**Kick-off: mass flow controller for 30 slm of nitrogen**

Builders of gas panels want one unit that measures nitrogen flow and holds it at an electrical set point, whatever the line pressure does. Today they adjust a valve by hand against a separate meter.

**Duty**
- Full scale is 30 standard litres a minute of dry, filtered nitrogen, with 1 to 2.5 bar across the unit. The outlet is at atmospheric pressure or above.
- Inlet pressure goes up to 6 bar gauge. The unit must shut against all of it, and shut by itself if power fails.
- Flow settles within 2 s of a new set point, from 10% of full scale up.
- It works indoors at 20 to 35 °C and must not shed particles into the gas.

**Fits to**
- KF16 flanges (ISO 2861) at both ends, in line and at most 220 mm apart over the faces. The customer's clamps are rated for the pressure.
- A panel 3 to 6 mm thick, with two M4 screws from below, 42 by 18 mm apart on a diagonal.
- Neighbouring units at 50 mm pitch, with 150 mm of height above the panel, not counting the cable.
- A cable from above with a 15-pin D socket (IEC 60807-3) and 4-40 screws. It carries ±15 V at up to 500 mA, and 0-5 V for set point and flow signal.

**Handling**
- Mass is 2.5 kg at most, since one person fits it overhead.
- It ships clean, with both openings closed against dust.
- Yearly service is done on a bench with hand tools: anything that clogs or ages must come out.

**Making**
We need 1,500 a year. We are a precision machine shop with a small assembly crew. Our press takes only shallow draws, and we want to cut the large parts from the 40 mm square bar that we stock.

---

**What 30 slm asks of the gas path**

Full scale is 0.625 g/s. The hardest case for the valve is 1 bar gauge at the inlet and atmosphere at the outlet. There the flow is choked, and with a discharge coefficient of 0.7 it needs 6.25e-4 × 295 / (0.685 × 0.7 × 2e5) = 1.9 mm² of opening. The hardest case for walls and seat is 6 bar gauge with the valve shut.

**Measuring a small share**

Heating the whole stream by 20 K would take 6.25e-4 × 1040 × 20 = 13 W. The supply gives 15 W over both rails, and the valve needs some of it. So I heat a small, fixed share. The main flow passes a laminar bypass, and a capillary bridges it.

The share stays fixed only if both paths are laminar. The bypass has 32 slits, 0.5 mm wide and 32 mm long, with 126 mm² of open area. Its Reynolds number is 1.25 × 4.0 × 0.001 / 1.76e-5, about 280. The drop at one atmosphere is 12μLQ/(wh³), about 110 Pa, with 252 mm of total slit height. That drives about 9 sccm through the capillary's 0.5 mm bore, roughly one part in 3,400.

Pressed in, the bypass could never come out for cleaning. It slides in instead, 0.04 mm loose, and the gap round it carries less than 0.01% of the flow. A ring 29.5 mm long, held by screen and inlet block, keeps it against its shoulder. Ring and bypass are cut to length with minus tolerances, so that the inlet joint still closes on metal. A groove and a cross hole in the ring lead to the capillary's tap, however the ring is turned.

Two heated windings on the capillary form half a bridge, and gas carries heat from one to the other. An aluminium base keeps the capillary's ends at one temperature, and foam stops draughts. The sensor is slow by nature, so the board needs a speed-up stage.

**One bar, lying and standing**

A single housing would have to be as tall as the valve needs, 57.2 mm, along its whole length. Above the 92 mm meter section that wastes 19.1 × 92 × 38.1 mm of steel, about half a kilogram of chips. I split it instead. The meter body lies along the 40 mm bar, finished to 38.1 mm square, and the valve block stands up in it, finished to 37 by 38.1 mm. An inlet block and an outlet plate carry the welded flange stubs.

Four 1/4-28 screws hold the inlet block. Four long ones clamp outlet plate and valve block to the body. At 6 bar an O-ring joint pushes with 0.6 × π/4 × 30.8² = 450 N, or 112 N a screw. The grooves are 1.5 mm deep for 2 mm cord, which gives 25% squeeze down to a metal stop.

**A valve that pressure does not push open**

A plain 2 mm seat sees only 1.9 N at 6 bar, but needs 1.9 / (π × 2) = 0.30 mm of lift for full flow. A rim of 6.2 mm needs 0.10 mm. Unbalanced, though, that rim sees 0.6 × 30.2 = 18 N, which the springs would have to beat.

I take the large rim and balance it. Inlet gas goes up through the stem into a bellows of 6.5 mm mean diameter. Its area exceeds the rim's by 3.0 mm², so 1.8 N remains at 6 bar, and it helps to shut. The price is a thin bellows with two welds.

Springs and bellows together should give about 26 N/mm, an estimate still to be tested. A preload of 0.18 mm then puts 4.7 N on the rubber pad, or 1.2 MPa on a rim 0.2 mm wide. Without current the valve is shut.

**Moving without rubbing**

A plunger sliding in a bush sheds particles and sticks at small lifts. Two flat spiral springs, 20.7 mm apart, carry the moving parts instead and keep the armature 0.25 mm clear of its sleeve.

A flat magnet pole pulls ever harder as it closes and would snap open. The pole is therefore a 45° cone, whose pull should rise more slowly than the springs' force, so that each current has one lift. The stem's non-magnetic tip meets the core after 0.38 mm, with the armature still 0.5 mm short of it.

The core is threaded M10 × 1 through the solenoid housing. Turning it moves the whole cartridge and sets the preload: 10° is 0.028 mm, or 0.7 N. A step in the block stops the cartridge 0.25 mm further in, before the core can crush the pad.

If only the housing held the cartridge, taking it off with the gas on would let 6 bar push the cartridge out with 0.6 × π/4 × 20² = 190 N. A 2 mm retainer plate with two M3 screws of its own therefore stays on the block. It stops the sleeve after 1 mm, which leaves room for setting the preload, and the 190 N bend it to only about 50 MPa. It is magnetic steel and takes the place of 2 mm of flux spacer, so the magnet keeps its iron.

**Materials in and out of the gas**

Blocks, body, bypass, capillary, stem and rings are 316L. The springs are 301 and the bellows nickel alloy 625. Core and armature must be magnetic, so they are 430. It resists corrosion less well than 316L, which dry nitrogen allows. Seals and valve pad are FKM. Coil, plated steel and aluminium stay outside the gas.

**Making 1,500 a year**

Body, blocks and plates are milled, with straight passages for stock drills. Round parts are turned. The bypass is turned and then slit with a saw, so its slits run right through. The springs are laser-cut from strip, which needs no die. The bellows is hydroformed. Bobbin, lead cover and dust caps are injection moulded, with draft or, on the cap, a bead that strips off its core.

A one-piece cover would be a can almost 87 mm deep. Our press can't draw that, so the cover is two shallow halves, laser welded.

**What we buy**

Bought parts are the 40 micron screen, heater wire, O-rings, screws, washers, lock nut, weld nuts, standoffs, wave spring, D plug with its posts, and coil header and plug.

**Order of assembly**

1. Weld the stubs into the end fittings; press the seat into the valve block. Slide bypass and ring into the body, lay in screen and O-rings and bolt the blocks up.
2. Build the sensor on its base and screw it to the deck.
3. Weld the bellows to the stem and to the ring plug, add the guide spring, and weld the armature to the stem. Weld this into the sleeve. Clamp the flat spring with the armature centred, then weld on the core.
4. Add the sleeve's O-ring, set the cartridge in the block and screw the retainer down over it. Add flux spacer, coil and wave washer. Turn the housing down on the core's thread while a key holds the core still, so that the pad doesn't grind on its rim, and clamp the housing with the valve plate. Glue on the lead cover.
5. Set the preload with gas on, which takes up the thread's play, and lock the nut.
6. Fit bracket and board, calibrate, then fit the cover, screw the spacer under the body and push on the caps.

**Check against the brief**

- *30 slm at 1 to 2.5 bar:* the opening is there, π × 6.2 × 0.38 = 7.4 mm² against 1.9. The magnet's pull is to be tested.
- *6 bar gauge:* met on the machined walls. The sleeve's thinnest place, 0.5 mm round a 17 mm bore, sees 0.6 × 17 / (2 × 0.5) = 10 MPa, and the valve block's thinnest wall, 0.95 mm beside a screw hole, about 6 MPa; 316L yields at about 170 MPa. Bellows and welds are to be tested.
- *Shuts by itself:* met by design, with 4.7 N plus pressure; tightness to be tested.
- *Settles in 2 s from 10%:* to be tested; I expect about 1 s. Below 4% it will be slower, perhaps 7 s at 1%. How well it holds the flow when the line pressure jumps must be measured too.
- *Supply:* to be tested. The coil should draw about 0.33 A when held fully open.
- *20 to 35 °C:* zero drift is to be tested. A hole in the cover reaches the zero trimmer.
- *Particles:* in service nothing slides in the gas; to be tested.
- *Flange faces:* met, 197.4 mm of the 220 allowed.
- *Pitch and height:* met, 38.1 mm wide at a pitch of 50, and 147.6 mm above the panel against 150.
- *Panel:* met. M4 × 25 screws engage 4 mm in the thickest panel and 7 mm in the thinnest, in threads 7.5 mm deep. At 50 mm pitch a clamp can reach 25 mm to each side of the flange's axis. With the meter body flat on the panel that axis would lie only 19 mm up, and the panel would have to be cut away under the clamps. A 15 mm aluminium spacer under the body lifts it to 34 mm. With the clamp's screw turned up, 34 − 25 = 9 mm remain for its hinge.
- *Cable:* met for the connector, with the plug and its 4-40 posts on top. The 0-5 V set point and flow signal are still to be tested with the board.
- *Mass:* met, 2.28 kg against 2.5.
- *Dust:* met, with a cap snapped over each flange. How the parts are cleaned before assembly has yet to be laid down.
- *Service:* met for screen, bypass, seals, sensor and valve cartridge, though a worn valve pad means a new cartridge, since that is welded. With both blocks off, a hook in the cross hole draws out the ring, and a rod from the outlet end pushes out the bypass. The flow must be recalibrated after refitting. That takes gas and a reference meter, not just hand tools, so we must ask the buyer whether the service bench has them. Cartridge and coil come out only once the housing is unscrewed from the core, so the preload must then be set again, as in step 5. Another weak spot is the coil: its housing also sets the cartridge's height, so the gas must be off to change it. If it isn't, the cartridge rises 1 mm and the valve opens, but the retainer keeps the cartridge in the block and its O-ring in the bore. This hazard stays open until the cartridge gets a height stop that doesn't depend on the housing. The glued lead cover also traps the coil in housing and valve plate, so it needs a fastening that comes undone.
- *Our bar and press:* met. Body and steel blocks finish at 38.1 mm or less across, from 40 mm bar, and the cover's halves are at most 17.5 mm deep.
- *1,500 a year:* the processes suit it, but the crew's assembly time is to be tested. Cost is not worked out.

design.py (build123d, millimetres) builds the pieces and their assembly, and ends with product, the parts list, where each made piece names the folder of its shop programs. Part 1 of 2:

FILE: design.py
"""Thermal mass flow controller for 30 slm of nitrogen, with a pressure-balanced solenoid valve. Gas runs toward -x."""
from math import cos, radians, sin, tan

from build123d import *


# Threads (diameter, pitch) and fits
M2_5, M3, M4, M10_FINE = (2.5, 0.45), (3, 0.5), (4, 0.7), (10, 1)
UNC_4, UNF_10, UNF_QUARTER = (2.85, 0.635), (4.83, 0.794), (6.35, 0.907)
CLEAR = {M2_5: 2.9, M3: 3.4, M4: 4.5, UNF_10: 5.2, UNF_QUARTER: 6.7}
TIGHT, SHOULDER_TIGHT, FERRULE_TIGHT, SLIP = 0.06, 0.04, 0.025, 0.04
LEAD_IN, EDGE, REAM_STOCK = 0.3, 0.3, 0.2

# Meter body: x = 0 is its outlet face
SIDE, BODY_L = 38.1, 92
BOLT_PITCH, BOLT_DEPTH = 28.6, 9
MOUNT_HOLES, MOUNT_L, MOUNT_OUT = [(-21, -9), (21, 9)], 25, (6, 4)
LIFT_L, LIFT_W, LIFT_H, LIFT_GRIP, LIFT_SINK_D, LIFT_SCREWS = 80, 30, 15, 6, 6, [(-21, 9), (21, -9)]  # panel spacer
MOUNT_DEPTH, TAP_DEPTH = 7.5, 5.2  # both mounting screws clamp a panel of 3 to 6
UNDER = max(MOUNT_OUT) + M4[0] + LIFT_H
AXIS, DECK, MIDDLE = UNDER + SIDE / 2, UNDER + SIDE, BODY_L / 2
ENTRY, BORE, THROAT = 22.4, 22, 21
BYPASS_L, GROOVES, GROOVE_W, GROOVE_PITCH, SPINE = 32, 16, 0.5, 1.2, 3
KEEPER_BORE, KEEPER_NECK, KEEPER_NECK_W = 20.4, 21.6, 3  # bypass ring
SCREEN_D, SCREEN_T, SCREEN_HOLE, SCREEN_RINGS, SCREEN_PITCH = 24, 0.5, 1, 5, 1.9
GLAND_D, GLAND_W, GLAND_DEPTH, CORD = 28, 2.8, 1.5, 2
SMALL_CORD, SMALL_GLAND = 1.5, 1.15
BODY_ARROW = (52, 49, 5, 12, 14)  # x of its middle, length, width, head length, head width
BLOCK_ARROW, ARROW_DROP, ENGRAVE = (0, 25, 3.5, 6, 7), 3, 0.2

# End fittings. Flange: KF16, ISO 2861
FITTING, INLET_T, OUTLET_T, BOSS_D, BOSS_H, CORNER = 37, 16, 4, 29, 2.4, 1
KF_D, KF_RIM, KF_TAPER, KF_RECESS, KF_RECESS_DEPTH = 30, 3, 15, 17.2, 2.5
STUB_D, STUB_L = 15, 23
STUB_BORE, SOCKET_D, SOCKET_DEPTH, MOUTH_DEPTH = 12, 14, 3, 6
CAP_D, CAP_H, CAP_WALL, TAB_W, TAB_REACH, TAB_TURNS = 32.4, 5.5, 1, 8, 20.5, (20, 8)
BEAD = 0.2

# Valve block: z = 0 is its top
BLOCK_L, BLOCK_H = 37, 57.2
VALVE_X, BLOCK_TOP = -BLOCK_L / 2, UNDER + BLOCK_H
INLET_X, OUTLET_X = BODY_L + INLET_T + STUB_L, -BLOCK_L - OUTLET_T - BOSS_H - STUB_L
CHAMBER_D, SUMP_D, CHAMBER_DEPTH, CHAMBER_LEAD, RISER_D, RISER_DEPTH = 20, 18, 35, 0.8, 10, 49
PORT_D, PORT_DROP, PORT_RISE, PLENUM_D, PLENUM_DEPTH = 7, 6.5, 7.5, 23, 4

# Valve cartridge. Springs and bellows, 26 N/mm together, hold the pad on the rim with 4.7 N
STROKE, RESIDUAL_GAP, PRELOAD, TRIM_IN = 0.38, 0.5, 0.18, 0.25
RIM_D, RIM_W, NOSE_H, SEAT_D, SEAT_H, SEAT_SPIGOT = 6.2, 0.2, 1, 13, 3, 5
HEAD_D, HEAD_H, HUB_RING_H, STEM_FLANGE_D, STEM_FLANGE_T = 8.5, 4.5, 3.5, 10, 1.2
PAD_D, PAD_BORE, PAD_T = 7.5, 3, 1
SPRING_D, SPRING_T, SPRING_PLAY, SPIRAL_W = 18.4, 0.3, 0.1, 0.5
FLAT_SPIRAL, GUIDE_SPIRAL = ((5.3, 0.5), (6.1, 7.3), 116), ((3.3, 0.8), (4.4, 6.5), 130)  # start, radii and angle of each arc
RING_BORE, RING_H, FLEX_D, FLEX_H, SKIRT_BORE, WELD_WALL = 16.5, 2.5, 15.8, 0.7, 17.2, 0.5
STEM_D, PIN_D, STEM_BORE, VENT_D, VENT_Z = 3.8, 3, 1.5, 1, 9
BELLOWS_D, BELLOWS_BORE, BELLOWS_L, CUFF = 7.8, 5.2, 15, 1.2
PLUG_D, PLUG_H, PLUG_BORE = 17, 4, 4.3
ARMATURE_D, ARMATURE_L, HUB_D, HUB_H, POLE_D, POLE_DEPTH = 10.5, 23, 6, 1.2, 4.5, 2.8
TUBE_D, TUBE_BORE, SHOULDER_H, SEAL_GROOVE_W, CORE_SPIGOT, CORE_BODY = 12, 11, 5, 2, 4, 17.5
CORE_L, NUT_AF, NUT_H, NUT_TURN = 38.5, 17, 8, -9
KEY_AF, KEY_DEPTH, RELIEF_D, RELIEF_W = 4, 4, 8.6, 2
RIM_Z = SEAT_H - CHAMBER_DEPTH
SPRING_Z = RIM_Z + HEAD_H - PRELOAD
SLEEVE_Z, BELLOWS_Z = SPRING_Z - RING_H, RIM_Z + HEAD_H + SPRING_T + STEM_FLANGE_T
PLUG_Z = BELLOWS_Z + BELLOWS_L
GUIDE_Z = PLUG_Z + PLUG_H
SHOULDER_Z = GUIDE_Z + SPRING_T + FLEX_H
ARMATURE_Z, SEAL_Z = GUIDE_Z + PRELOAD + SPRING_T, SHOULDER_Z + SHOULDER_H / 2
TIP_Z = ARMATURE_Z + ARMATURE_L + RESIDUAL_GAP
CORE_Z = TIP_Z + STROKE - POLE_DEPTH
SLEEVE_GROOVES = {"O-ring": (CHAMBER_D - 2 * SMALL_GLAND, SEAL_Z), "weld": (PLUG_D + 2 * WELD_WALL, PLUG_Z + PLUG_H / 2)}

# Solenoid
HOUSING_D, HOUSING_H, HOUSING_R, SLOT_W, SLOT_H, SLOT_R = 27, 42, 3, 11, 26.6, 1.5
PLATE_T, PLATE_GAP, SPACER_H = 4, 3.2, 7.2
RETAINER_T, SINK_D, SINK_PLAY = 2, 6.5, 0.1  # the retainer is the lowest part of the spacer's height
HOUSING_BORE, ROOF, COLLAR_D, COLLAR_Z, COLLAR_T, PLATE_PLAY = 24.5, 8, 30, 3.4, 1.6, 0.2
COIL_D, BOBBIN_BORE, BOBBIN_WALL, WAIST, WAVE_H = 24, 12.2, 1, 16, 0.9
BOBBIN_H = HOUSING_H - ROOF - WAVE_H - SPACER_H
LEAD_REACH, LEAD_WALL, LEAD_PITCH, LEAD_NOTCH = 18.3, 1, 3.6, 1.9
LEAD_LOOP = [(4, -17, 34), (11, -14, 36), (16.5, -5, 33), (16.5, 7, 26), (8, 16, 23), (-8, 16, 26), (-21, 12, 37), (-17, 10, 50), (-2, 7, 54)]

# Sensor: z = 0 is the deck
TAP_PITCH, TAP_D = 40, 2
BASE_L, BASE_W, BASE_T, BASE_SCREWS = 63, 19, 6, [(-28, 0), (28, 0)]
FERRULE_D, FERRULE_HEAD_T, FERRULE_BORE, WELL_D = 3, 1, 0.95, 6
CAPILLARY_D, CAPILLARY_WALL, CAPILLARY_H, CAPILLARY_R = 0.9, 0.2, 15, 4
WINDING_D, WINDING_L, WINDING_PITCH = 1.2, 5, 7
LID_L, LID_H, LID_SCREWS = 49, 15, [(-12, -7), (12, 7)]
TAG_L, TAG_W, TAG_T, TAG_Y, TAG_PLAY, TAG_PITCH, TAG_HOLE, TAG_HOLE_Y = 15.5, 18, 0.8, -6, 0.2, 3.6, 0.6, -12.5  # terminal board
FOAM_L, FOAM_T, POCKET_L, POCKET_DEPTH, POCKET_R = 39, 4, 46, 13, 3.2
POCKET_W = 2 * FOAM_T + CAPILLARY_D

# Cover, bracket and board: x and y from the cover's middle, z from the deck
COVER_X, COVER_Y, COVER_L, COVER_TOP, COVER_GAP, COVER_R = 51, -2.5, 100, 87.2, 0.6, 4
COVER_W, COVER_T = 32, 1
COVER_SCREW_Y, COVER_SCREW_Z = -2.5, 79.5
SEAM_Y, WELD_GAP = 1.5, 0.1
# Connector: DA-15 plug, IEC 60807-3
D_L, D_W, D_BODY, D_SHELL_H, D_POSTS, D_PITCH, D_ROWS, D_SETBACK, D_FACE = 39.2, 12.5, 15, 6, 33.3, 2.77, 2.84, 11.7, 88.5
WAY, PLUG_L, COIL_PLUG_Z, WINDOW_PLAY = 2.54, 14, 73.2, 0.8
BOARD_L, BOARD_H, BOARD_T, BOARD_Z, BOARD_HOLE = 85, 57, 1.6, 28, 3.2
BOARD_Y = D_W / 2
BOARD_SCREWS = [(x, z) for x in (-32, 32) for z in (33, 78)]
D_SCREWS, D_FOOT, D_FOOT_T = [(x * D_POSTS / 2, D_FACE - D_SETBACK) for x in (-1, 1)], (6.5, 9), 2.5
HEADER_X, SENSOR_SOCKET = 4 - BOARD_L / 2, (-5, 40)
ZERO_Y, ZERO_Z, ZERO_D = -2.5, 45, 4
SHEET, BEND_R, STANDOFF_L, STANDOFF_D, WELD_NUT_HOLE = 1.5, 1.5, 6, 4.2, 5
FOOT_XS, FOOT_W, EAR, WALL_Y, BACK_Z, PLUG_WINDOW = (-41, 37.5), 22, 4.2, -12, 4.5, (4.6, 9)
FOOT_SCREWS = [(x, y) for x in FOOT_XS for y in (-5.5, 5.5)]
BRACKET_L, BRACKET_H, BRACKET_Y = COVER_L - 2 * COVER_T - 0.6, COVER_SCREW_Z + EAR, BOARD_Y + BOARD_T + STANDOFF_L

UP = (Align.CENTER, Align.CENTER, Align.MIN)
DOWN = (Align.CENTER, Align.CENTER, Align.MAX)


def turn(*points, mode=Mode.ADD):
    """Revolves a half section of (diameter, z) points about z."""
    with BuildSketch(Plane.XZ) as half:
        Polygon([(d / 2, z) for d, z in points], align=None)
    revolve(half.sketch, Axis.Z, mode=mode)


def rim(part, d, z):
    """The circular edge of that diameter at that height."""
    return [e for e in part.edges().filter_by(GeomType.CIRCLE) if abs(2 * e.radius - d) + abs(e.arc_center.Z - z) < 1e-4]


def tap_drill(thread):
    return round((thread[0] - thread[1]) * 20) / 20


def tapped(thread, depth):
    Hole(thread[0] / 2, depth)
    Hole(tap_drill(thread) / 2, depth + 2 * thread[1])


def bolt_square():
    return GridLocations(BOLT_PITCH, BOLT_PITCH, 2, 2)


def make_ring(outside, bore, height):
    with BuildPart() as ring:
        Cylinder(outside / 2, height, align=UP)
        Hole(bore / 2)
    return ring.part


def gland(face):
    """Cuts the groove of a joint's O-ring."""
    with BuildSketch(face) as groove:
        Circle((GLAND_D + GLAND_W) / 2)
        Circle((GLAND_D - GLAND_W) / 2, mode=Mode.SUBTRACT)
    extrude(groove.sketch, -GLAND_DEPTH, mode=Mode.SUBTRACT)


def arrow_points(z, x, length, width, head_l, head_w):
    tip, tail = x - length / 2, x + length / 2
    half = [(tip + head_l, head_w / 2), (tip + head_l, width / 2), (tail, width / 2)]
    return [(tip, z)] + [(a, z - b) for a, b in half] + [(a, z + b) for a, b in reversed(half)]


def flow_arrow(z, sizes):
    """Engraves the outline of the flow arrow into the back face."""
    path = Wire.make_polygon([(a, SIDE / 2, b) for a, b in arrow_points(z, *sizes)])
    for line in path.edges():
        with BuildSketch(Plane(line @ 0, x_dir=(0, 1, 0), z_dir=line % 0)) as vee:
            RegularPolygon(ENGRAVE, 4)
        extrude(vee.sketch, line.length, mode=Mode.SUBTRACT)


# ---- Gas path
def make_meter_body():
    with BuildPart() as body:
        Box(BODY_L, SIDE, SIDE, align=(Align.MIN, Align.CENTER, Align.CENTER))
        chamfer(body.edges(), EDGE)
        with Locations(Plane.YZ.offset(BODY_L)):
            CounterBoreHole(THROAT / 2, BORE / 2, MIDDLE + BYPASS_L / 2)
            Hole(ENTRY / 2, MIDDLE - BYPASS_L / 2)
            Hole(SCREEN_D / 2, SCREEN_T)
        with Locations(Plane.YZ, Plane.YZ.offset(BODY_L)), bolt_square():
            tapped(UNF_QUARTER, BOLT_DEPTH)
        with Locations((MIDDLE, 0, SIDE / 2)):
            with GridLocations(TAP_PITCH, 0, 2, 1):
                Hole(TAP_D / 2, SIDE / 2)
            with Locations(*BASE_SCREWS):
                tapped(M3, TAP_DEPTH)
        with Locations(*[(COVER_X + x, COVER_Y + y, SIDE / 2) for x, y in FOOT_SCREWS]):
            tapped(M3, TAP_DEPTH)
        with Locations((MIDDLE, 0, -SIDE / 2)), Locations(*MOUNT_HOLES):
            tapped(M4, MOUNT_DEPTH)
        with Locations((MIDDLE, 0, -SIDE / 2)), Locations(*LIFT_SCREWS):
            tapped(M3, TAP_DEPTH)
        flow_arrow(-ARROW_DROP, BODY_ARROW)
    return body.part


def make_panel_spacer():  # lifts the flanges, so that their clamps clear the panel
    with BuildPart() as spacer:
        Box(LIFT_L, LIFT_W, LIFT_H, align=UP)
        chamfer(spacer.edges().filter_by(Axis.Z), CORNER)
        with Locations(*MOUNT_HOLES):
            Hole(CLEAR[M4] / 2)
        with Locations(*LIFT_SCREWS):
            Hole(CLEAR[M3] / 2)
            Hole(LIFT_SINK_D / 2, LIFT_H - LIFT_GRIP)
    return spacer.part


def make_valve_block():
    axis = AXIS - BLOCK_TOP
    inlet = Plane((BLOCK_L / 2, 0, axis), x_dir=(0, 1, 0), z_dir=(1, 0, 0))
    with BuildPart() as block:
        Box(BLOCK_L, SIDE, BLOCK_H, align=DOWN)
        chamfer(block.edges(), EDGE)
        CounterBoreHole(RISER_D / 2, SUMP_D / 2, CHAMBER_DEPTH, CHAMBER_DEPTH + SEAT_SPIGOT + 0.5)
        Hole(CHAMBER_D / 2, TRIM_IN - SLEEVE_Z)  # its step stops the cartridge before the core can drive the pad into the rim
        Hole((RISER_D - REAM_STOCK) / 2, RISER_DEPTH)
        chamfer(rim(block, CHAMBER_D, 0), CHAMBER_LEAD)
        with bolt_square():
            tapped(UNF_10, BOLT_DEPTH)
        with GridLocations(0, BOLT_PITCH, 1, 2):
            tapped(M3, TAP_DEPTH)
        with Locations(inlet):
            with bolt_square():
                Hole(CLEAR[UNF_QUARTER] / 2)
            with Locations((0, -PORT_DROP)):
                Hole(PORT_D / 2, BLOCK_L / 2)
        with Locations(inlet.offset(-BLOCK_L)):
            Hole(PLENUM_D / 2, PLENUM_DEPTH)
            with Locations((0, PORT_RISE)):
                Hole(PORT_D / 2, BLOCK_L / 2)
        gland(inlet)
        flow_arrow(axis - ARROW_DROP, BLOCK_ARROW)
    return block.part


def fitting_holes(top):
    """Passage, stub socket, screw holes and gland of an end fitting that seals on z = 0."""
    with Locations((0, 0, top)):
        CounterBoreHole(STUB_BORE / 2, SOCKET_D / 2, SOCKET_DEPTH)
    with bolt_square():
        Hole(CLEAR[UNF_QUARTER] / 2)
    gland(-Plane.XY)


def make_inlet_block():
    with BuildPart() as block:
        Box(FITTING, FITTING, INLET_T, align=UP)
        chamfer(block.edges().filter_by(Axis.Z), EDGE)
        chamfer(block.edges().filter_by(Plane.XY), EDGE)
        fitting_holes(INLET_T)
        turn((0, 0), (BORE, 0), (BORE, MOUTH_DEPTH), (0, MOUTH_DEPTH + BORE / 2 / tan(radians(59))), mode=Mode.SUBTRACT)  # diffuser
    return block.part


def make_outlet_plate():
    with BuildPart() as plate:
        Box(FITTING, FITTING, OUTLET_T, align=UP)
        chamfer(plate.edges().filter_by(Axis.Z), EDGE)
        Cylinder(BOSS_D / 2, OUTLET_T + BOSS_H, align=UP)
        fitting_holes(OUTLET_T + BOSS_H)
    return plate.part


def make_flange_stub():
    root, spigot = KF_RIM + (KF_D - STUB_D) / 2 * tan(radians(KF_TAPER)), SOCKET_D - 0.05
    with BuildPart() as stub:
        turn((0, 0), (KF_D, 0), (KF_D, KF_RIM), (STUB_D, root), (STUB_D, STUB_L), (0, STUB_L))
        chamfer(rim(stub, KF_D, 0), EDGE)
        Cylinder(spigot / 2, STUB_L + SOCKET_DEPTH, align=UP)
        Hole(STUB_BORE / 2)
        Hole(KF_RECESS / 2, KF_RECESS_DEPTH)
    return stub.part


def cap_hollow():
    """Half section of the room in a cap, with the bead that catches behind the flange's rim."""
    top = CAP_H - CAP_WALL
    return [(0, 0), (KF_D - 2 * EDGE, 0), (KF_D, EDGE), (KF_D, KF_RIM), (KF_D - 2 * BEAD, KF_RIM + 0.4), (KF_D + 0.2, top), (0, top)]


def make_cap():
    top = CAP_H - CAP_WALL
    with BuildPart() as cap:
        turn((0, -CAP_WALL), (CAP_D - 0.3, -CAP_WALL), (CAP_D, top), (0, top))
        fillet(cap.edges().sort_by(Axis.Z)[0], 0.6)
        with BuildSketch(Plane.XY.offset(top)):
            with Locations((0, TAB_REACH / 2)):
                SlotOverall(TAB_REACH, TAB_W, rotation=90)
        extrude(amount=-CAP_WALL)
        turn(*cap_hollow(), mode=Mode.SUBTRACT)
    return cap.part


def make_screen():
    with BuildPart() as screen:
        with BuildSketch():
            Circle(SCREEN_D / 2 - 0.1)
            Circle(SCREEN_HOLE / 2, mode=Mode.SUBTRACT)
            for ring in range(1, SCREEN_RINGS + 1):
                with PolarLocations(ring * SCREEN_PITCH, 6 * ring):
                    Circle(SCREEN_HOLE / 2, mode=Mode.SUBTRACT)
        extrude(amount=SCREEN_T)
    return screen.part


def make_bypass():  # slides into its bore, up to the shoulder
    loose, end = BORE - SLIP, BYPASS_L / 2
    with BuildPart() as bypass:
        Cylinder(loose / 2, BYPASS_L)
        chamfer(rim(bypass, loose, -end) + rim(bypass, loose, end), LEAD_IN)
        with BuildSketch(), GridLocations(BORE + SPINE, GROOVE_PITCH, 2, GROOVES):
            Rectangle(BORE, GROOVE_W)
        extrude(amount=BYPASS_L, both=True, mode=Mode.SUBTRACT)
    return bypass.part


def make_bypass_ring():  # its groove and cross hole lead to the capillary's tap, however it is turned
    tap = (TAP_PITCH - BYPASS_L) / 2
    with BuildPart() as ring:
        Cylinder((ENTRY - SLIP) / 2, MIDDLE - BYPASS_L / 2 - SCREEN_T, align=UP)
        neck(KEEPER_NECK, tap - KEEPER_NECK_W / 2, KEEPER_NECK_W)
        Hole(KEEPER_BORE / 2)
        with Locations((0, 0, tap)):
            Cylinder(TAP_D / 2, ENTRY + 2, rotation=(0, 90, 0), mode=Mode.SUBTRACT)
    return ring.part


# ---- Valve
def make_seat():  # a hollow punch presses it in by the flat round its nose
    spigot, bore, lip, flat = RISER_D + SHOULDER_TIGHT, RIM_D - RIM_W, RIM_D + RIM_W, SEAT_H - NOSE_H
    with BuildPart() as seat:
        turn((bore, -SEAT_SPIGOT), (spigot, -SEAT_SPIGOT), (spigot, 0), (SEAT_D, 0), (SEAT_D, flat), (lip + 2 * NOSE_H, flat), (lip, SEAT_H), (bore, SEAT_H))
        chamfer(rim(seat, spigot, -SEAT_SPIGOT), LEAD_IN)
    return seat.part


def make_valve_pad():
    return make_ring(PAD_D, PAD_BORE, PAD_T)


def make_hub_ring():  # clamps the flat spring under the stem's flange
    with BuildPart() as ring:
        Cylinder(STEM_FLANGE_D / 2, HUB_RING_H, align=UP)
        Hole(HEAD_D / 2)
        chamfer(rim(ring, HEAD_D, HUB_RING_H), 0.2)
    return ring.part


def spiral_spring(seat, pilot, start, radii, angle):
    with BuildPart() as spring:
        with BuildSketch():
            Circle((seat - SPRING_PLAY) / 2)
            with BuildLine(mode=Mode.PRIVATE) as spiral:
                heading = (0, 1)
                for radius in radii:
                    arc = JernArc(start, heading, radius, angle)
                    start, heading = arc @ 1, arc % 1
            with PolarLocations(0, 3):
                SlotArc(spiral.wire(), SPIRAL_W, mode=Mode.SUBTRACT)
        extrude(amount=SPRING_T)
        Hole((pilot + SPRING_PLAY) / 2)
    return spring.part


def make_flat_spring():
    return spiral_spring(SPRING_D, HEAD_D, *FLAT_SPIRAL)


def make_guide_spring():  # with the flat spring it keeps the armature off the sleeve
    return spiral_spring(PLUG_D, PIN_D - SLIP, *GUIDE_SPIRAL)


def make_retaining_ring():
    with BuildPart() as ring:
        Cylinder((SPRING_D + TIGHT) / 2, RING_H, align=UP)
        chamfer(rim(ring, SPRING_D + TIGHT, RING_H), 0.2)
        Hole(RING_BORE / 2)
    return ring.part


def neck(d, z, width):
    """Cuts a groove down to that diameter, from z upward."""
    turn((d, z), (d + 4, z), (d + 4, z + width), (d, z + width), mode=Mode.SUBTRACT)


def make_stem():  # one piece with the valve's head, so that no joint leads round the seat
    flange = BELLOWS_Z - RIM_Z
    with BuildPart() as stem:
        Cylinder((HEAD_D + SHOULDER_TIGHT) / 2, flange, align=UP)
        with Locations((0, 0, flange)):
            Cylinder(STEM_FLANGE_D / 2, STEM_FLANGE_T, align=DOWN)
            Cylinder((BELLOWS_BORE - SLIP) / 2, CUFF, align=UP)
        Cylinder(STEM_D / 2, ARMATURE_Z - SPRING_T - RIM_Z, align=UP)
        Cylinder((PIN_D - SLIP) / 2, TIP_Z - RIM_Z, align=UP)  # its non-magnetic tip meets the core and keeps the poles apart
        Hole(PAD_D / 2, PAD_T)
        Hole(STEM_BORE / 2, VENT_Z + VENT_D)  # leads inlet pressure into the bellows
        with Locations((0, 0, VENT_Z)):
            Cylinder(VENT_D / 2, 2 * STEM_D, rotation=(0, 90, 0), mode=Mode.SUBTRACT)
    return stem.part


def make_bellows():  # its mean diameter lies just outside the seat's rim, so that pressure is nearly balanced and helps to shut
    return make_ring(BELLOWS_D, BELLOWS_BORE, BELLOWS_L)


def make_ring_plug():
    with BuildPart() as plug:
        Cylinder((PLUG_D - SLIP) / 2, PLUG_H, align=UP)
        Cylinder((BELLOWS_BORE - SLIP) / 2, CUFF, align=DOWN)
        with Locations((0, 0, PLUG_H)):
            CounterBoreHole(PLUG_BORE / 2, FLEX_D / 2, FLEX_H)
    return plug.part


def make_armature():
    with BuildPart() as armature:
        turn((0, 0), (HUB_D, 0), (HUB_D, HUB_H), (ARMATURE_D, HUB_H), (ARMATURE_D, ARMATURE_L), (0, ARMATURE_L))
        chamfer(rim(armature, ARMATURE_D, ARMATURE_L), (ARMATURE_D - POLE_D) / 2)
        Hole(PIN_D / 2)
    return armature.part


def make_valve_sleeve():
    skirt, shoulder, top = GUIDE_Z - PLUG_H - SLEEVE_Z, SHOULDER_Z + SHOULDER_H - SLEEVE_Z, CORE_Z + CORE_SPIGOT - SLEEVE_Z
    with BuildPart() as sleeve:
        Cylinder(CHAMBER_D / 2 - 0.06, shoulder, align=UP)
        Cylinder(TUBE_D / 2, top, align=UP)
        for d, z in SLEEVE_GROOVES.values():
            neck(d, z - SLEEVE_Z - SEAL_GROOVE_W / 2, SEAL_GROOVE_W)
        Hole(TUBE_BORE / 2)
        Hole(FLEX_D / 2, SHOULDER_Z - SLEEVE_Z)
        Hole(PLUG_D / 2, GUIDE_Z + SPRING_T - SLEEVE_Z)
        turn((0, 0), (SKIRT_BORE, 0), (SKIRT_BORE, skirt - 1), (PLUG_D, skirt), (0, skirt), mode=Mode.SUBTRACT)
        Hole(SPRING_D / 2, RING_H + SPRING_T)
    return sleeve.part


def make_core():
    spigot = TUBE_BORE - SLIP
    with BuildPart() as core:
        Cylinder(M10_FINE[0] / 2, CORE_L, align=UP)
        chamfer(rim(core, M10_FINE[0], CORE_L), 0.6)
        neck(RELIEF_D, CORE_BODY, RELIEF_W)
        turn((0, 0), (spigot, 0), (spigot, CORE_SPIGOT), (TUBE_D, CORE_SPIGOT), (TUBE_D, CORE_BODY), (0, CORE_BODY))
        chamfer(rim(core, TUBE_D, CORE_SPIGOT), 0.2)  # takes the weld, which is dressed flush
        Cone(POLE_D / 2 + POLE_DEPTH, POLE_D / 2, POLE_DEPTH, align=UP, mode=Mode.SUBTRACT)
        with BuildSketch(Plane.XY.offset(CORE_L)):
            RegularPolygon(KEY_AF / 2, 6, major_radius=False)
        extrude(amount=-KEY_DEPTH, mode=Mode.SUBTRACT)
        with Locations((0, 0, CORE_L)):
            Hole(KEY_AF / 2 + 0.05, KEY_DEPTH + 2)
    return core.part


# ---- Solenoid
def make_solenoid_housing():
    with BuildPart() as housing:
        Cylinder(HOUSING_D / 2, HOUSING_H, align=UP)
        fillet(rim(housing, HOUSING_D, HOUSING_H), HOUSING_R)
        with Locations((0, 0, COLLAR_Z)):
            Cylinder(COLLAR_D / 2, COLLAR_T, align=UP)
        Hole(HOUSING_BORE / 2, HOUSING_H - ROOF)
        Hole(M10_FINE[0] / 2)
        with BuildSketch(Plane.XZ):
            RectangleRounded(SLOT_W, 2 * SLOT_H, SLOT_R)
        extrude(amount=COLLAR_D, mode=Mode.SUBTRACT)
        Cylinder(COLLAR_D / 2, RETAINER_T, align=UP, mode=Mode.SUBTRACT)  # it stands on the retainer
    return housing.part


def make_valve_plate():  # bears on the housing's collar, clear of the block; its screws take 1 Nm
    with BuildPart() as plate:
        Box(FITTING, FITTING, PLATE_T, align=UP)
        chamfer(plate.edges().filter_by(Axis.Z), CORNER)
        Hole((HOUSING_D + PLATE_PLAY) / 2)
        Hole(COLLAR_D / 2 + PLATE_PLAY, COLLAR_Z + COLLAR_T - PLATE_GAP)
        with bolt_square():
            Hole(CLEAR[UNF_10] / 2)
    return plate.part


def make_flux_spacer():
    return make_ring(HOUSING_BORE - 0.1, TUBE_D + 0.1, SPACER_H - RETAINER_T)


def make_cartridge_retainer():  # stays on the block when the housing comes off, and carries flux like the spacer
    with BuildPart() as plate:
        Box(FITTING, FITTING, RETAINER_T, align=UP)
        chamfer(plate.edges().filter_by(Axis.Z), CORNER)
        Hole((TUBE_D + 0.1) / 2)
        with bolt_square():
            Hole(CLEAR[UNF_10] / 2)
        with GridLocations(0, BOLT_PITCH, 1, 2):
            Hole(CLEAR[M3] / 2)
            Cone(SINK_D / 2 - RETAINER_T, SINK_D / 2, RETAINER_T, align=UP, mode=Mode.SUBTRACT)
    return plate.part


def make_coil():  # fills the room between the bobbin's drafted cheeks
    barrel, root = BOBBIN_BORE + 2 * BOBBIN_WALL, BOBBIN_WALL + 0.2
    with BuildPart() as coil:
        turn((barrel, root), (COIL_D, BOBBIN_WALL), (COIL_D, BOBBIN_H - BOBBIN_WALL), (barrel, BOBBIN_H - root))
        fillet(rim(coil, barrel, root) + rim(coil, barrel, BOBBIN_H - root), 0.4)
    return coil.part


def make_bobbin():
    mouth, winding = BOBBIN_BORE + 0.3, make_coil()
    with BuildPart() as bobbin:
        turn((mouth, 0), (COIL_D, 0), (COIL_D, BOBBIN_H), (mouth, BOBBIN_H), (BOBBIN_BORE, WAIST))
        add(winding, mode=Mode.SUBTRACT)
    return bobbin.part


def lead_cover_block(inset):
    """The lead cover's drafted outside, or with an inset its hollow. z points away from the coil, whose axis is y."""
    with BuildPart() as block:
        with BuildSketch(Plane.XY.offset(COIL_D / 3)):
            RectangleRounded(SLOT_W - 0.1 - 2 * inset, SLOT_H - SPACER_H - 0.1 - 2 * inset, SLOT_R - inset)
        extrude(amount=LEAD_REACH - COIL_D / 3 - inset, taper=1)
        fillet(block.edges().group_by(Axis.Z)[-1], 1.25 - inset)
    return block.part


def make_lead_cover():
    outside, hollow = lead_cover_block(0), lead_cover_block(LEAD_WALL)
    with BuildPart() as cover:
        add(outside)
        add(hollow, mode=Mode.SUBTRACT)
        Cylinder(COIL_D / 2, SLOT_H, rotation=(90, 0, 0), mode=Mode.SUBTRACT)
        with BuildSketch(Plane.XY.offset(LEAD_REACH)):
            with Locations((0, (SLOT_H - SPACER_H) / 2)), GridLocations(LEAD_PITCH, 0, 2, 1):
                SlotOverall(2 * LEAD_NOTCH, LEAD_NOTCH, rotation=90)
        extrude(amount=-LEAD_WALL - LEAD_NOTCH, mode=Mode.SUBTRACT)
    return cover.part


# ---- Sensor
def make_sensor_base():
    with BuildPart() as base:
        Box(BASE_L, BASE_W, BASE_T, align=UP)
        chamfer(base.edges().filter_by(Axis.Z), CORNER)
        with GridLocations(TAP_PITCH, 0, 2, 1):
            Hole(FERRULE_D / 2)
            Hole(WELL_D / 2, SMALL_GLAND + FERRULE_HEAD_T)
        with Locations(*BASE_SCREWS):
            Hole(CLEAR[M3] / 2)
        with Locations(*LID_SCREWS):
            Hole(M2_5[0] / 2)
        with BuildSketch(Plane.XY.offset(BASE_T)), Locations((0, TAG_Y)):
            RectangleRounded(TAG_L + 2 * TAG_PLAY, TAG_W + 2 * TAG_PLAY, 2 * CORNER)
        extrude(amount=-TAG_T - TAG_PLAY, mode=Mode.SUBTRACT)
    return base.part


def make_terminal_board():  # its tracks lead from pads under the windings, below the lid's wall, to the leads' holes
    with BuildPart() as board:
        with BuildSketch():
            with Locations((0, TAG_Y)):
                RectangleRounded(TAG_L, TAG_W, 2 * CORNER)
            with Locations((0, TAG_HOLE_Y)), GridLocations(TAG_PITCH, 0, 4, 1):
                Circle(TAG_HOLE / 2, mode=Mode.SUBTRACT)
        extrude(amount=TAG_T)
    return board.part


def make_sensor_sleeve():
    shank, length = FERRULE_D + FERRULE_TIGHT, BASE_T - SMALL_GLAND
    with BuildPart() as sleeve:
        Cylinder(WELL_D / 2 - 0.1, FERRULE_HEAD_T, align=UP)
        Cylinder(shank / 2, length, align=UP)
        chamfer(rim(sleeve, shank, length), LEAD_IN)
        Hole(FERRULE_BORE / 2)
    return sleeve.part


def make_capillary():
    x = TAP_PITCH / 2
    with BuildPart() as tube:
        with BuildLine(Plane.XZ):
            FilletPolyline((-x, SMALL_GLAND), (-x, CAPILLARY_H), (x, CAPILLARY_H), (x, SMALL_GLAND), radius=CAPILLARY_R)
        with BuildSketch(Plane((-x, 0, SMALL_GLAND))):
            Circle(CAPILLARY_D / 2)
            Circle(CAPILLARY_D / 2 - CAPILLARY_WALL, mode=Mode.SUBTRACT)
        sweep()
    return tube.part


def make_sensor_winding():
    return make_ring(WINDING_D, CAPILLARY_D, WINDING_L)


def make_insulation_pad():
    with BuildPart() as pad:
        with BuildSketch():
            RectangleRounded(FOAM_L, POCKET_DEPTH, CORNER)
        extrude(amount=FOAM_T)
    return pad.part


def make_sensor_lid():
    with BuildPart() as lid:
        Box(LID_L, BASE_W, LID_H, align=UP)
        chamfer(lid.edges().filter_by(Axis.Z), CORNER)
        with BuildSketch():
            RectangleRounded(POCKET_L, POCKET_W, POCKET_R)
        extrude(amount=POCKET_DEPTH, mode=Mode.SUBTRACT)
        with Locations(*LID_SCREWS):
            Hole(CLEAR[M2_5] / 2)
    return lid.part


# ---- Electronics
def cover_form(inset):
    """The cover's outside, or with an inset its inside."""
    with BuildPart() as form:
        with BuildSketch(Plane.XY.offset(COVER_GAP)):
            RectangleRounded(COVER_L - 2 * inset, COVER_W - 2 * inset, COVER_R - inset)
        extrude(amount=COVER_TOP - COVER_GAP - inset)
        fillet(form.edges().group_by(Axis.Z)[-1], COVER_R - inset - 0.1)
    return form.part


def cover_half(way):
    outside, inside = cover_form(0), cover_form(COVER_T)
    with BuildPart() as cover:
        add(outside)
        add(inside, mode=Mode.SUBTRACT)
        with BuildSketch(Plane.XY.offset(COVER_TOP)):
            RectangleRounded(D_L + WINDOW_PLAY, D_W + WINDOW_PLAY, 1)
        extrude(amount=-COVER_T, mode=Mode.SUBTRACT)
        with BuildSketch(Plane.YZ), Locations((BOARD_Y - WAY / 2, COIL_PLUG_Z)):
            RectangleRounded(WAY + WINDOW_PLAY, 3 * WAY + WINDOW_PLAY, 0.5)
        extrude(amount=-COVER_L, mode=Mode.SUBTRACT)
        with Locations(Plane.YZ.offset(COVER_L / 2)):
            with Locations((COVER_SCREW_Y, COVER_SCREW_Z)):
                Hole(CLEAR[M4] / 2)
            with Locations((ZERO_Y, ZERO_Z)):
                Hole(ZERO_D / 2, COVER_R)
        split(bisect_by=Plane((0, SEAM_Y + way * WELD_GAP / 2, 0), z_dir=(0, way, 0)))
    return cover.part


def make_cover_front():
    return cover_half(-1)


def make_cover_back():
    return cover_half(1)


def make_bracket():
    outer, end = BEND_R + SHEET, BRACKET_L / 2
    with BuildPart() as bracket:
        with BuildSketch(Plane.XY.offset(BRACKET_H)):  # back and end walls
            with BuildLine():
                FilletPolyline((-end, WALL_Y), (-end, BRACKET_Y), (end, BRACKET_Y), (end, WALL_Y), radius=outer)
                offset(amount=SHEET, side=Side.RIGHT)
            make_face()
        extrude(amount=BACK_Z - BRACKET_H)
        for wall, tip, side in ((-end, FOOT_XS[0] + EAR, Side.LEFT), (end, FOOT_XS[1] - EAR, Side.RIGHT)):
            with BuildSketch(Plane.XZ.offset(-WALL_Y)):  # foot
                with BuildLine():
                    FilletPolyline((wall, 2 * outer), (wall, 0), (tip, 0), radius=outer)
                    offset(amount=SHEET, side=side)
                make_face()
            extrude(amount=-FOOT_W)
        with BuildSketch(Plane.YZ), Locations((BOARD_Y - WAY / 2, COIL_PLUG_Z)):
            RectangleRounded(*PLUG_WINDOW, CORNER)
        extrude(amount=-end, mode=Mode.SUBTRACT)
        with Locations(Plane.XZ), Locations(*BOARD_SCREWS, *D_SCREWS):
            Hole(STANDOFF_D / 2)
        with Locations(Plane.YZ.offset(end)):
            with Locations((COVER_SCREW_Y, COVER_SCREW_Z)):
                Hole(WELD_NUT_HOLE / 2)
            with Locations((ZERO_Y, ZERO_Z)):
                Hole(ZERO_D / 2 + WINDOW_PLAY, SHEET)
        with Locations(*FOOT_SCREWS):
            Hole(CLEAR[M3] / 2, SHEET)
    return bracket.part


def d_pins():
    """(along, across) of the 15 contacts."""
    return [((k - (n - 1) / 2) * D_PITCH, row * D_ROWS / 2) for n, row in ((8, -1), (7, 1)) for k in range(n)]


def make_board():  # its y is the height above the deck
    with BuildPart() as board:
        with BuildSketch():
            with Locations((0, BOARD_Z + BOARD_H / 2)):
                Rectangle(BOARD_L, BOARD_H)
            with Locations(*BOARD_SCREWS, *D_SCREWS):
                Circle(BOARD_HOLE / 2, mode=Mode.SUBTRACT)
            with Locations((0, D_FACE - D_SETBACK)), Locations(*d_pins()):
                Circle(0.5, mode=Mode.SUBTRACT)
            with Locations((HEADER_X, COIL_PLUG_Z)), GridLocations(0, WAY, 1, 3):
                Circle(0.5, mode=Mode.SUBTRACT)
        extrude(amount=BOARD_T)
    return board.part


# ---- Bought parts
def make_d_plug():
    with BuildPart() as plug:
        with BuildSketch():
            RectangleRounded(D_L, D_W, 1)
        extrude(amount=-D_BODY)
        with BuildSketch() as shell:
            Trapezoid(27, 9.2, 80)  # the wide side, with pins 1 to 8, lies away from the board
            fillet(shell.vertices(), 2.8)
            offset(amount=-0.4, mode=Mode.SUBTRACT)
        extrude(amount=D_SHELL_H)
        with GridLocations(4, 9.4, 4, 2):  # earthing dimples
            Box(2, 0.5, D_SHELL_H - 2, align=UP, mode=Mode.SUBTRACT)
        for x, row in d_pins():
            with Locations((x, row, 0)):
                Cylinder(0.5, D_SHELL_H - 1, align=UP)
            with Locations((x, D_W / 2, row - D_SETBACK)):
                Cylinder(0.4, 6, rotation=(90, 0, 0))
        with GridLocations(D_POSTS, 0, 2, 1):
            Hole(UNC_4[0] / 2, 6)
            with Locations((0, -D_FOOT_T, -D_SETBACK)):  # feet, screwed through the board to the bracket
                Box(D_FOOT[0], D_W, D_FOOT[1], mode=Mode.SUBTRACT)
                Cylinder(BOARD_HOLE / 2, 2 * D_W, rotation=(90, 0, 0), mode=Mode.SUBTRACT)
    return plug.part


def make_lock_post():
    with BuildPart() as post:
        Cylinder(1.9, D_SHELL_H, align=UP)
        Cylinder(UNC_4[0] / 2, 4.5, align=DOWN)
        with Locations((0, 0, D_SHELL_H)):
            Hole(UNC_4[0] / 2, 4.5)
    return post.part


def make_coil_header():
    with BuildPart() as header:
        Box(WAY, WAY, 3 * WAY, align=(Align.MIN, Align.CENTER, Align.CENTER))
        for z in (-WAY, 0, WAY):
            with Locations((-0.85, 0, z)):
                Box(10.3, 0.6, 0.6)
            with Locations((HEADER_X + BOARD_L / 2, 2, z)):
                Box(0.6, 4.6, 0.6)
    return header.part


def make_coil_plug():
    with BuildPart() as plug:
        with BuildSketch(Plane.YZ):
            Rectangle(WAY, 3 * WAY)
            with GridLocations(0, WAY, 1, 3):
                Rectangle(0.6, 0.6, mode=Mode.SUBTRACT)
            with Locations((WAY / 2, 0)), GridLocations(0, WAY, 1, 2):
                Rectangle(0.8, 0.5, mode=Mode.SUBTRACT)
        extrude(amount=-PLUG_L)
    return plug.part


def make_cap_screw(thread, length, head, key, knurls=0, flute=1):
    d = thread[0]
    with BuildPart() as screw:
        Cylinder(head / 2, d, align=UP)
        Cylinder(d / 2, length, align=DOWN)
        chamfer(rim(screw, head, d) + rim(screw, d, -length), d / 10)
        with BuildSketch(Plane.XY.offset(d)):
            RegularPolygon(key / 2, 6, major_radius=False)
        extrude(amount=-0.55 * d, mode=Mode.SUBTRACT)
        if knurls:
            with BuildSketch(Plane.XY.offset(d)), PolarLocations(head / 2 + flute - 0.1, knurls):
                Circle(flute)
            extrude(amount=-0.75 * d, mode=Mode.SUBTRACT)
    return screw.part


def make_pan_screw(thread, length, head, height):
    with BuildPart() as screw:
        Cylinder(head / 2, height, align=UP)
        fillet(rim(screw, head, height), 0.6 * height)
        Cylinder(thread[0] / 2, length, align=DOWN)
        with Locations((0, 0, height)), PolarLocations(0, 2, angular_range=180):
            Box(thread[0], thread[0] / 4, height, mode=Mode.SUBTRACT)
    return screw.part


def make_countersunk_screw(thread, length, head, height):
    d = thread[0]
    with BuildPart() as screw:
        turn((0, -length), (d, -length), (d, -height), (head, (head - d) / 2 - height), (head, 0), (0, 0))
        with PolarLocations(0, 2, angular_range=180):
            Box(d, d / 4, height, mode=Mode.SUBTRACT)
    return screw.part


def make_lock_washer(outside, bore, height):
    with BuildPart() as washer:
        Cylinder(outside / 2, height, align=UP)
        Hole(bore / 2)
        with Locations(Location((0, outside / 2, height / 2), (0, 30, 0))):
            Box(0.3, outside / 2, 4 * height, mode=Mode.SUBTRACT)
    return washer.part


def make_lock_nut():
    with BuildPart() as nut:
        with BuildSketch():
            RegularPolygon(NUT_AF / 2, 6, major_radius=False)
        extrude(amount=NUT_H)
        face, beyond = NUT_AF - 0.5, NUT_AF + 3
        turn((0, 0), (face, 0), (beyond, 1), (beyond, NUT_H - 1), (face, NUT_H), (0, NUT_H), mode=Mode.INTERSECT)
        Hole(M10_FINE[0] / 2)
    return nut.part


def make_weld_nut():
    with BuildPart() as nut:
        Box(7, 7, 3.5, align=UP)
        Hole(M4[0] / 2)
    return nut.part


def make_wave_washer(outside=22, bore=15.2, sheet=0.25, squeeze=0.3):
    wave, angles = (WAVE_H + squeeze - sheet) / 2, [radians(a) for a in range(0, 360, 10)]
    rims = [Edge.make_spline([(d / 2 * cos(a), d / 2 * sin(a), wave + wave * cos(3 * a)) for a in angles], periodic=True) for d in (bore, outside)]
    with BuildPart() as washer:
        extrude(Face.make_surface_from_curves(*rims), sheet, dir=(0, 0, 1))
    return washer.part


def make_o_ring(bore, cord):
    with BuildPart() as ring:
        Torus((bore + cord) / 2, cord / 2)
    return ring.part

if __name__ == "__main__":
    VALVE, SENSOR, HOOD = Pos(VALVE_X, 0, BLOCK_TOP), Pos(MIDDLE, 0, DECK), Pos(COVER_X, COVER_Y, DECK)
    RIGHT, LEFT, FRONT, BELOW = Rot(0, 90, 0), Rot(0, -90, 0), Rot(90, 0, 0), Rot(180, 0, 0)
    END_WASHER_T, PLATE_WASHER_T = 2, 1.2
    INLET, OUTLET = Pos(BODY_L, 0, AXIS) * RIGHT, Pos(-BLOCK_L, 0, AXIS) * LEFT
    bolts, taps = bolt_square().local_locations, GridLocations(TAP_PITCH, 0, 2, 1).local_locations
    stub, cap, sensor_sleeve, winding, foam = make_flange_stub(), make_cap(), make_sensor_sleeve(), make_sensor_winding(), make_insulation_pad()
    joint_ring, sensor_ring = make_o_ring(GLAND_D - CORD, CORD), make_o_ring(WELL_D - 2 * SMALL_CORD, SMALL_CORD)
    inlet_screw, outlet_screw = (make_cap_screw(UNF_QUARTER, length, 9.4, 4.76, 28) for length in (25.4, 50.8))
    plate_screw, sensor_screw, lid_screw = make_cap_screw(UNF_10, 15.9, 7.9, 3.97, 24), make_cap_screw(M3, 10, 5.5, 2.5), make_cap_screw(M2_5, 20, 4.5, 2)
    end_washer, plate_washer = make_lock_washer(9.2, 6.5, END_WASHER_T), make_lock_washer(8.4, 5, PLATE_WASHER_T)
    small_screw, plug_screw = (make_pan_screw(M3, length, 5.6, 2.4) for length in (5, 8))
    cover_screw, mounting_screw = make_pan_screw(M4, 6, 8, 3.1), make_cap_screw(M4, MOUNT_L, 7, 3)
    standoff, weld_nut, post = make_ring(STANDOFF_D, M3[0], STANDOFF_L), make_weld_nut(), make_lock_post()
    retainer_screw = make_countersunk_screw(M3, 6, 5.5, 1.65)
    COIL_PLUG = HOOD * Pos(-BOARD_L / 2, BOARD_Y - WAY / 2, COIL_PLUG_Z)

    assembly = Compound(children=[
        Pos(0, 0, AXIS) * make_meter_body(),  # Meter body-1
        Pos(MIDDLE, 0, AXIS) * RIGHT * make_bypass(),  # Bypass-1
        Pos(MIDDLE + BYPASS_L / 2, 0, AXIS) * RIGHT * make_bypass_ring(),  # Bypass ring-1
        INLET * Pos(0, 0, -SCREEN_T) * make_screen(),  # Screen-1
        INLET * make_inlet_block(),  # Inlet block-1
        VALVE * make_valve_block(),  # Valve block-1
        OUTLET * make_outlet_plate(),  # Outlet plate-1
        Pos(INLET_X, 0, AXIS) * LEFT * stub,  # Flange stub-1
        Pos(OUTLET_X, 0, AXIS) * RIGHT * stub,  # Flange stub-2
        Pos(INLET_X, 0, AXIS) * Rot(90 - TAB_TURNS[0], 0, 0) * LEFT * cap,  # Cap-1
        Pos(OUTLET_X, 0, AXIS) * Rot(90 - TAB_TURNS[1], 0, 0) * RIGHT * cap,  # Cap-2
        *[face * Pos(0, 0, GLAND_DEPTH / 2) * joint_ring for face in (INLET, Pos(0, 0, AXIS) * LEFT, OUTLET)],  # Joint O-ring
        *[face * Pos(0, 0, t) * at * end_washer for face, t in ((INLET, INLET_T), (OUTLET, OUTLET_T)) for at in bolts],  # End washer
        *[INLET * Pos(0, 0, INLET_T + END_WASHER_T) * at * inlet_screw for at in bolts],  # Inlet screw
        *[OUTLET * Pos(0, 0, OUTLET_T + END_WASHER_T) * at * outlet_screw for at in bolts],  # Outlet screw
        Pos(MIDDLE, 0, UNDER - LIFT_H) * make_panel_spacer(),  # Panel spacer-1
        *[Pos(MIDDLE + x, y, UNDER - LIFT_GRIP) * BELOW * sensor_screw for x, y in LIFT_SCREWS],  # Spacer screw
        *[Pos(MIDDLE + x, y, UNDER - LIFT_H - out) * BELOW * mounting_screw for (x, y), out in zip(MOUNT_HOLES, MOUNT_OUT)],  # Mounting screw
        VALVE * Pos(0, 0, -CHAMBER_DEPTH) * make_seat(),  # Seat-1
        VALVE * Pos(0, 0, RIM_Z) * make_valve_pad(),  # Valve pad-1
        VALVE * Pos(0, 0, RIM_Z + HEAD_H - HUB_RING_H) * make_hub_ring(),  # Hub ring-1
        VALVE * Pos(0, 0, SPRING_Z) * make_flat_spring(),  # Flat spring-1
        VALVE * Pos(0, 0, SLEEVE_Z) * make_retaining_ring(),  # Retaining ring-1
        VALVE * Pos(0, 0, RIM_Z) * make_stem(),  # Stem-1
        VALVE * Pos(0, 0, BELLOWS_Z) * make_bellows(),  # Bellows-1
        VALVE * Pos(0, 0, PLUG_Z) * make_ring_plug(),  # Ring plug-1
        VALVE * Pos(0, 0, GUIDE_Z) * make_guide_spring(),  # Guide spring-1
        VALVE * Pos(0, 0, ARMATURE_Z) * make_armature(),  # Armature-1
        VALVE * Pos(0, 0, SLEEVE_Z) * make_valve_sleeve(),  # Valve sleeve-1
        VALVE * Pos(0, 0, SEAL_Z) * make_o_ring(17.5, SMALL_CORD),  # Sleeve O-ring-1
        VALVE * Pos(0, 0, CORE_Z) * make_core(),  # Core-1
        VALVE * make_cartridge_retainer(),  # Cartridge retainer-1
        *[VALVE * Pos(0, y, RETAINER_T - SINK_PLAY) * retainer_screw for y in (-BOLT_PITCH / 2, BOLT_PITCH / 2)],  # Retainer screw
        VALVE * Pos(0, 0, RETAINER_T) * make_flux_spacer(),  # Flux spacer-1
        VALVE * Pos(0, 0, SPACER_H) * make_bobbin(),  # Bobbin-1
        VALVE * Pos(0, 0, SPACER_H) * make_coil(),  # Coil-1
        VALVE * Pos(0, 0, SPACER_H + BOBBIN_H) * make_wave_washer(),  # Wave washer-1
        VALVE * Pos(0, 0, (SLOT_H + SPACER_H) / 2) * FRONT * make_lead_cover(),  # Lead cover-1
        VALVE * make_solenoid_housing(),  # Solenoid housing-1
        VALVE * Pos(0, 0, HOUSING_H) * Rot(0, 0, NUT_TURN) * make_lock_nut(),  # Lock nut-1
        VALVE * Pos(0, 0, PLATE_GAP) * make_valve_plate(),  # Valve plate-1
        *[VALVE * Pos(0, 0, PLATE_GAP + PLATE_T) * at * plate_washer for at in bolts],  # Plate washer
        *[VALVE * Pos(0, 0, PLATE_GAP + PLATE_T + PLATE_WASHER_T) * at * plate_screw for at in bolts],  # Plate screw
        SENSOR * make_sensor_base(),  # Sensor base-1
        SENSOR * Pos(0, 0, BASE_T - TAG_T - TAG_PLAY) * make_terminal_board(),  # Terminal board-1
        *[SENSOR * at * Pos(0, 0, SMALL_GLAND) * sensor_sleeve for at in taps],  # Sensor sleeve
        *[SENSOR * at * Pos(0, 0, SMALL_GLAND / 2) * sensor_ring for at in taps],  # Sensor O-ring
        SENSOR * make_capillary(),  # Capillary-1
        *[SENSOR * Pos((side * WINDING_PITCH - WINDING_L) / 2, 0, CAPILLARY_H) * RIGHT * winding for side in (1, -1)],  # Sensor winding
        *[SENSOR * Pos(0, y, BASE_T + POCKET_DEPTH / 2) * FRONT * foam for y in (-CAPILLARY_D / 2, POCKET_W / 2)],  # Insulation pad
        SENSOR * Pos(0, 0, BASE_T) * make_sensor_lid(),  # Sensor lid-1
        *[SENSOR * Pos(x, y, BASE_T + LID_H) * lid_screw for x, y in LID_SCREWS],  # Lid screw
        *[SENSOR * Pos(x, y, BASE_T) * sensor_screw for x, y in BASE_SCREWS],  # Sensor screw
        HOOD * make_bracket(),  # Bracket-1
        *[HOOD * Pos(x, y, SHEET) * small_screw for x, y in FOOT_SCREWS],  # Bracket screw
        *[HOOD * Pos(x, BRACKET_Y, z) * FRONT * standoff for x, z in BOARD_SCREWS + D_SCREWS],  # Standoff
        *[HOOD * Pos(0, COVER_SCREW_Y, COVER_SCREW_Z) * way * Pos(0, 0, SHEET - BRACKET_L / 2) * weld_nut for way in (RIGHT, LEFT)],  # Weld nut
        HOOD * Pos(0, BOARD_Y + BOARD_T, 0) * FRONT * make_board(),  # Board-1
        *[HOOD * Pos(x, BOARD_Y, z) * FRONT * small_screw for x, z in BOARD_SCREWS],  # Board screw
        HOOD * Pos(0, 0, D_FACE) * make_d_plug(),  # D plug-1
        *[HOOD * Pos(x, BOARD_Y - D_FOOT_T, z) * FRONT * plug_screw for x, z in D_SCREWS],  # Connector screw
        *[HOOD * Pos(x, 0, D_FACE) * post for x in (-D_POSTS / 2, D_POSTS / 2)],  # Lock post
        COIL_PLUG * make_coil_header(),  # Coil header-1
        COIL_PLUG * make_coil_plug(),  # Coil plug-1
        HOOD * make_cover_front(),  # Cover front-1
        HOOD * make_cover_back(),  # Cover back-1
        *[HOOD * Pos(0, COVER_SCREW_Y, COVER_SCREW_Z) * way * Pos(0, 0, COVER_L / 2) * cover_screw for way in (LEFT, RIGHT)],  # Cover screw
    ])

    def made(folder, material="stainless steel 316L", finish="stainless steel", **more):
        return {"folder": folder, "material": material, "finish": finish, **more}

    def bought(name, grams, material="stainless steel 304", finish="stainless steel", **more):
        return {"bought": name, "grams": grams, "material": material, "finish": finish, **more}

    def thread(size, male, start, end, x=0):
        return {"male": male, "d": size[0], "pitch": size[1], "from": [x, 0, start], "to": [x, 0, end]}

    def copies(name, last, first=1):
        return [f"{name}-{n}" for n in range(first, last + 1)]

    def put(names, way=None, travel=30):
        return {"put": [names] if isinstance(names, str) else names, **({"from": way, "travel": travel} if way else {})}

    def group(name, first, *steps):
        return {"group": name, "steps": [put(first), *steps]}

    def on_valve(x, y, z):
        return [VALVE_X + x, y, BLOCK_TOP + z]

    def on_sensor(x, y, z):
        return [MIDDLE + x, y, DECK + z]

    PX, NX, PY, NY, PZ, NZ = [1, 0, 0], [-1, 0, 0], [0, 1, 0], [0, -1, 0], [0, 0, 1], [0, 0, -1]
    COIL_ENDS = [("start", -LEAD_PITCH / 2), ("finish", LEAD_PITCH / 2)]
    CORE_TURN_IN, CORE_TURN_OUT = (-360 * travel / M10_FINE[1] for travel in (TRIM_IN, SHOULDER_Z + SHOULDER_H))
    FKM = {"material": "rubber FKM", "finish": "black rubber"}

    product = {
        "name": "High-flow thermal mass flow controller",
        "yearly": 1500,
        "pieces": {
            "Meter body": made("meter_body"),
            "Panel spacer": made("panel_spacer", "aluminium 6061-T6", "aluminium"),
            "Valve block": made("valve_block"),
            "Inlet block": made("inlet_block"),
            "Outlet plate": made("outlet_plate"),
            "Flange stub": made("flange_stub"),
            "Cap": made("cap", "LDPE", "#1488cc plastic", flexible=True),
            "Bypass": made("bypass"),
            "Bypass ring": made("bypass_ring"),
            "Seat": made("seat"),
            "Valve pad": made("valve_pad", **FKM),
            "Hub ring": made("hub_ring"),
            "Flat spring": made("flat_spring", "stainless spring steel 301", flexible=True),
            "Guide spring": made("guide_spring", "stainless spring steel 301", flexible=True),
            "Retaining ring": made("retaining_ring"),
            "Stem": made("stem"),
            "Bellows": made("bellows", "nickel alloy 625", "nickel"),
            "Ring plug": made("ring_plug"),
            "Armature": made("armature", "stainless steel 430"),
            "Valve sleeve": made("valve_sleeve"),
            "Core": made("core", "stainless steel 430", threads=[thread(M10_FINE, True, CORE_BODY, CORE_L)]),
            "Flux spacer": made("flux_spacer", "free-cutting steel 11SMnPb30", "nickel"),
            "Bobbin": made("bobbin", "PBT-GF30", "black plastic"),
            "Coil": made("coil", "copper winding", "copper"),
            "Lead cover": made("lead_cover", "PBT-GF30", "black plastic"),
            "Solenoid housing": made("solenoid_housing", "free-cutting steel 11SMnPb30", "black paint", threads=[thread(M10_FINE, False, HOUSING_H - ROOF, HOUSING_H)]),
            "Valve plate": made("valve_plate", "stainless steel 17-4PH"),
            "Cartridge retainer": made("cartridge_retainer", "free-cutting steel 11SMnPb30", "nickel"),
            "Sensor base": made("sensor_base", "aluminium 6061-T6", "aluminium"),
            "Sensor sleeve": made("sensor_sleeve"),
            "Capillary": made("capillary"),
            "Insulation pad": made("insulation_pad", "foam", "white foam"),
            "Sensor lid": made("sensor_lid", "aluminium 6061-T6", "aluminium"),
            "Bracket": made("bracket", "mild steel S235", "zinc steel"),
            "Board": made("board", "FR4", "green plastic"),
            "Terminal board": made("terminal_board", "FR4", "green plastic"),
            "Cover front": made("cover_front", "aluminium 3003-H14", "black paint"),
            "Cover back": made("cover_back", "aluminium 3003-H14", "black paint"),
            "Screen": bought("sintered wire mesh filter disc 23.8 x 0.5, 40 micron", 1, "stainless steel 316L"),
            "Sensor winding": bought("enamelled nickel-iron heater wire 0.025, 200 ohm in 170 turns, 0.03 W", 0.002, "nickel alloy", "copper"),
            "Joint O-ring": {"bought": "ORING 26x2", **FKM},
            "Sleeve O-ring": {"bought": "ORING 17.5x1.5", **FKM},
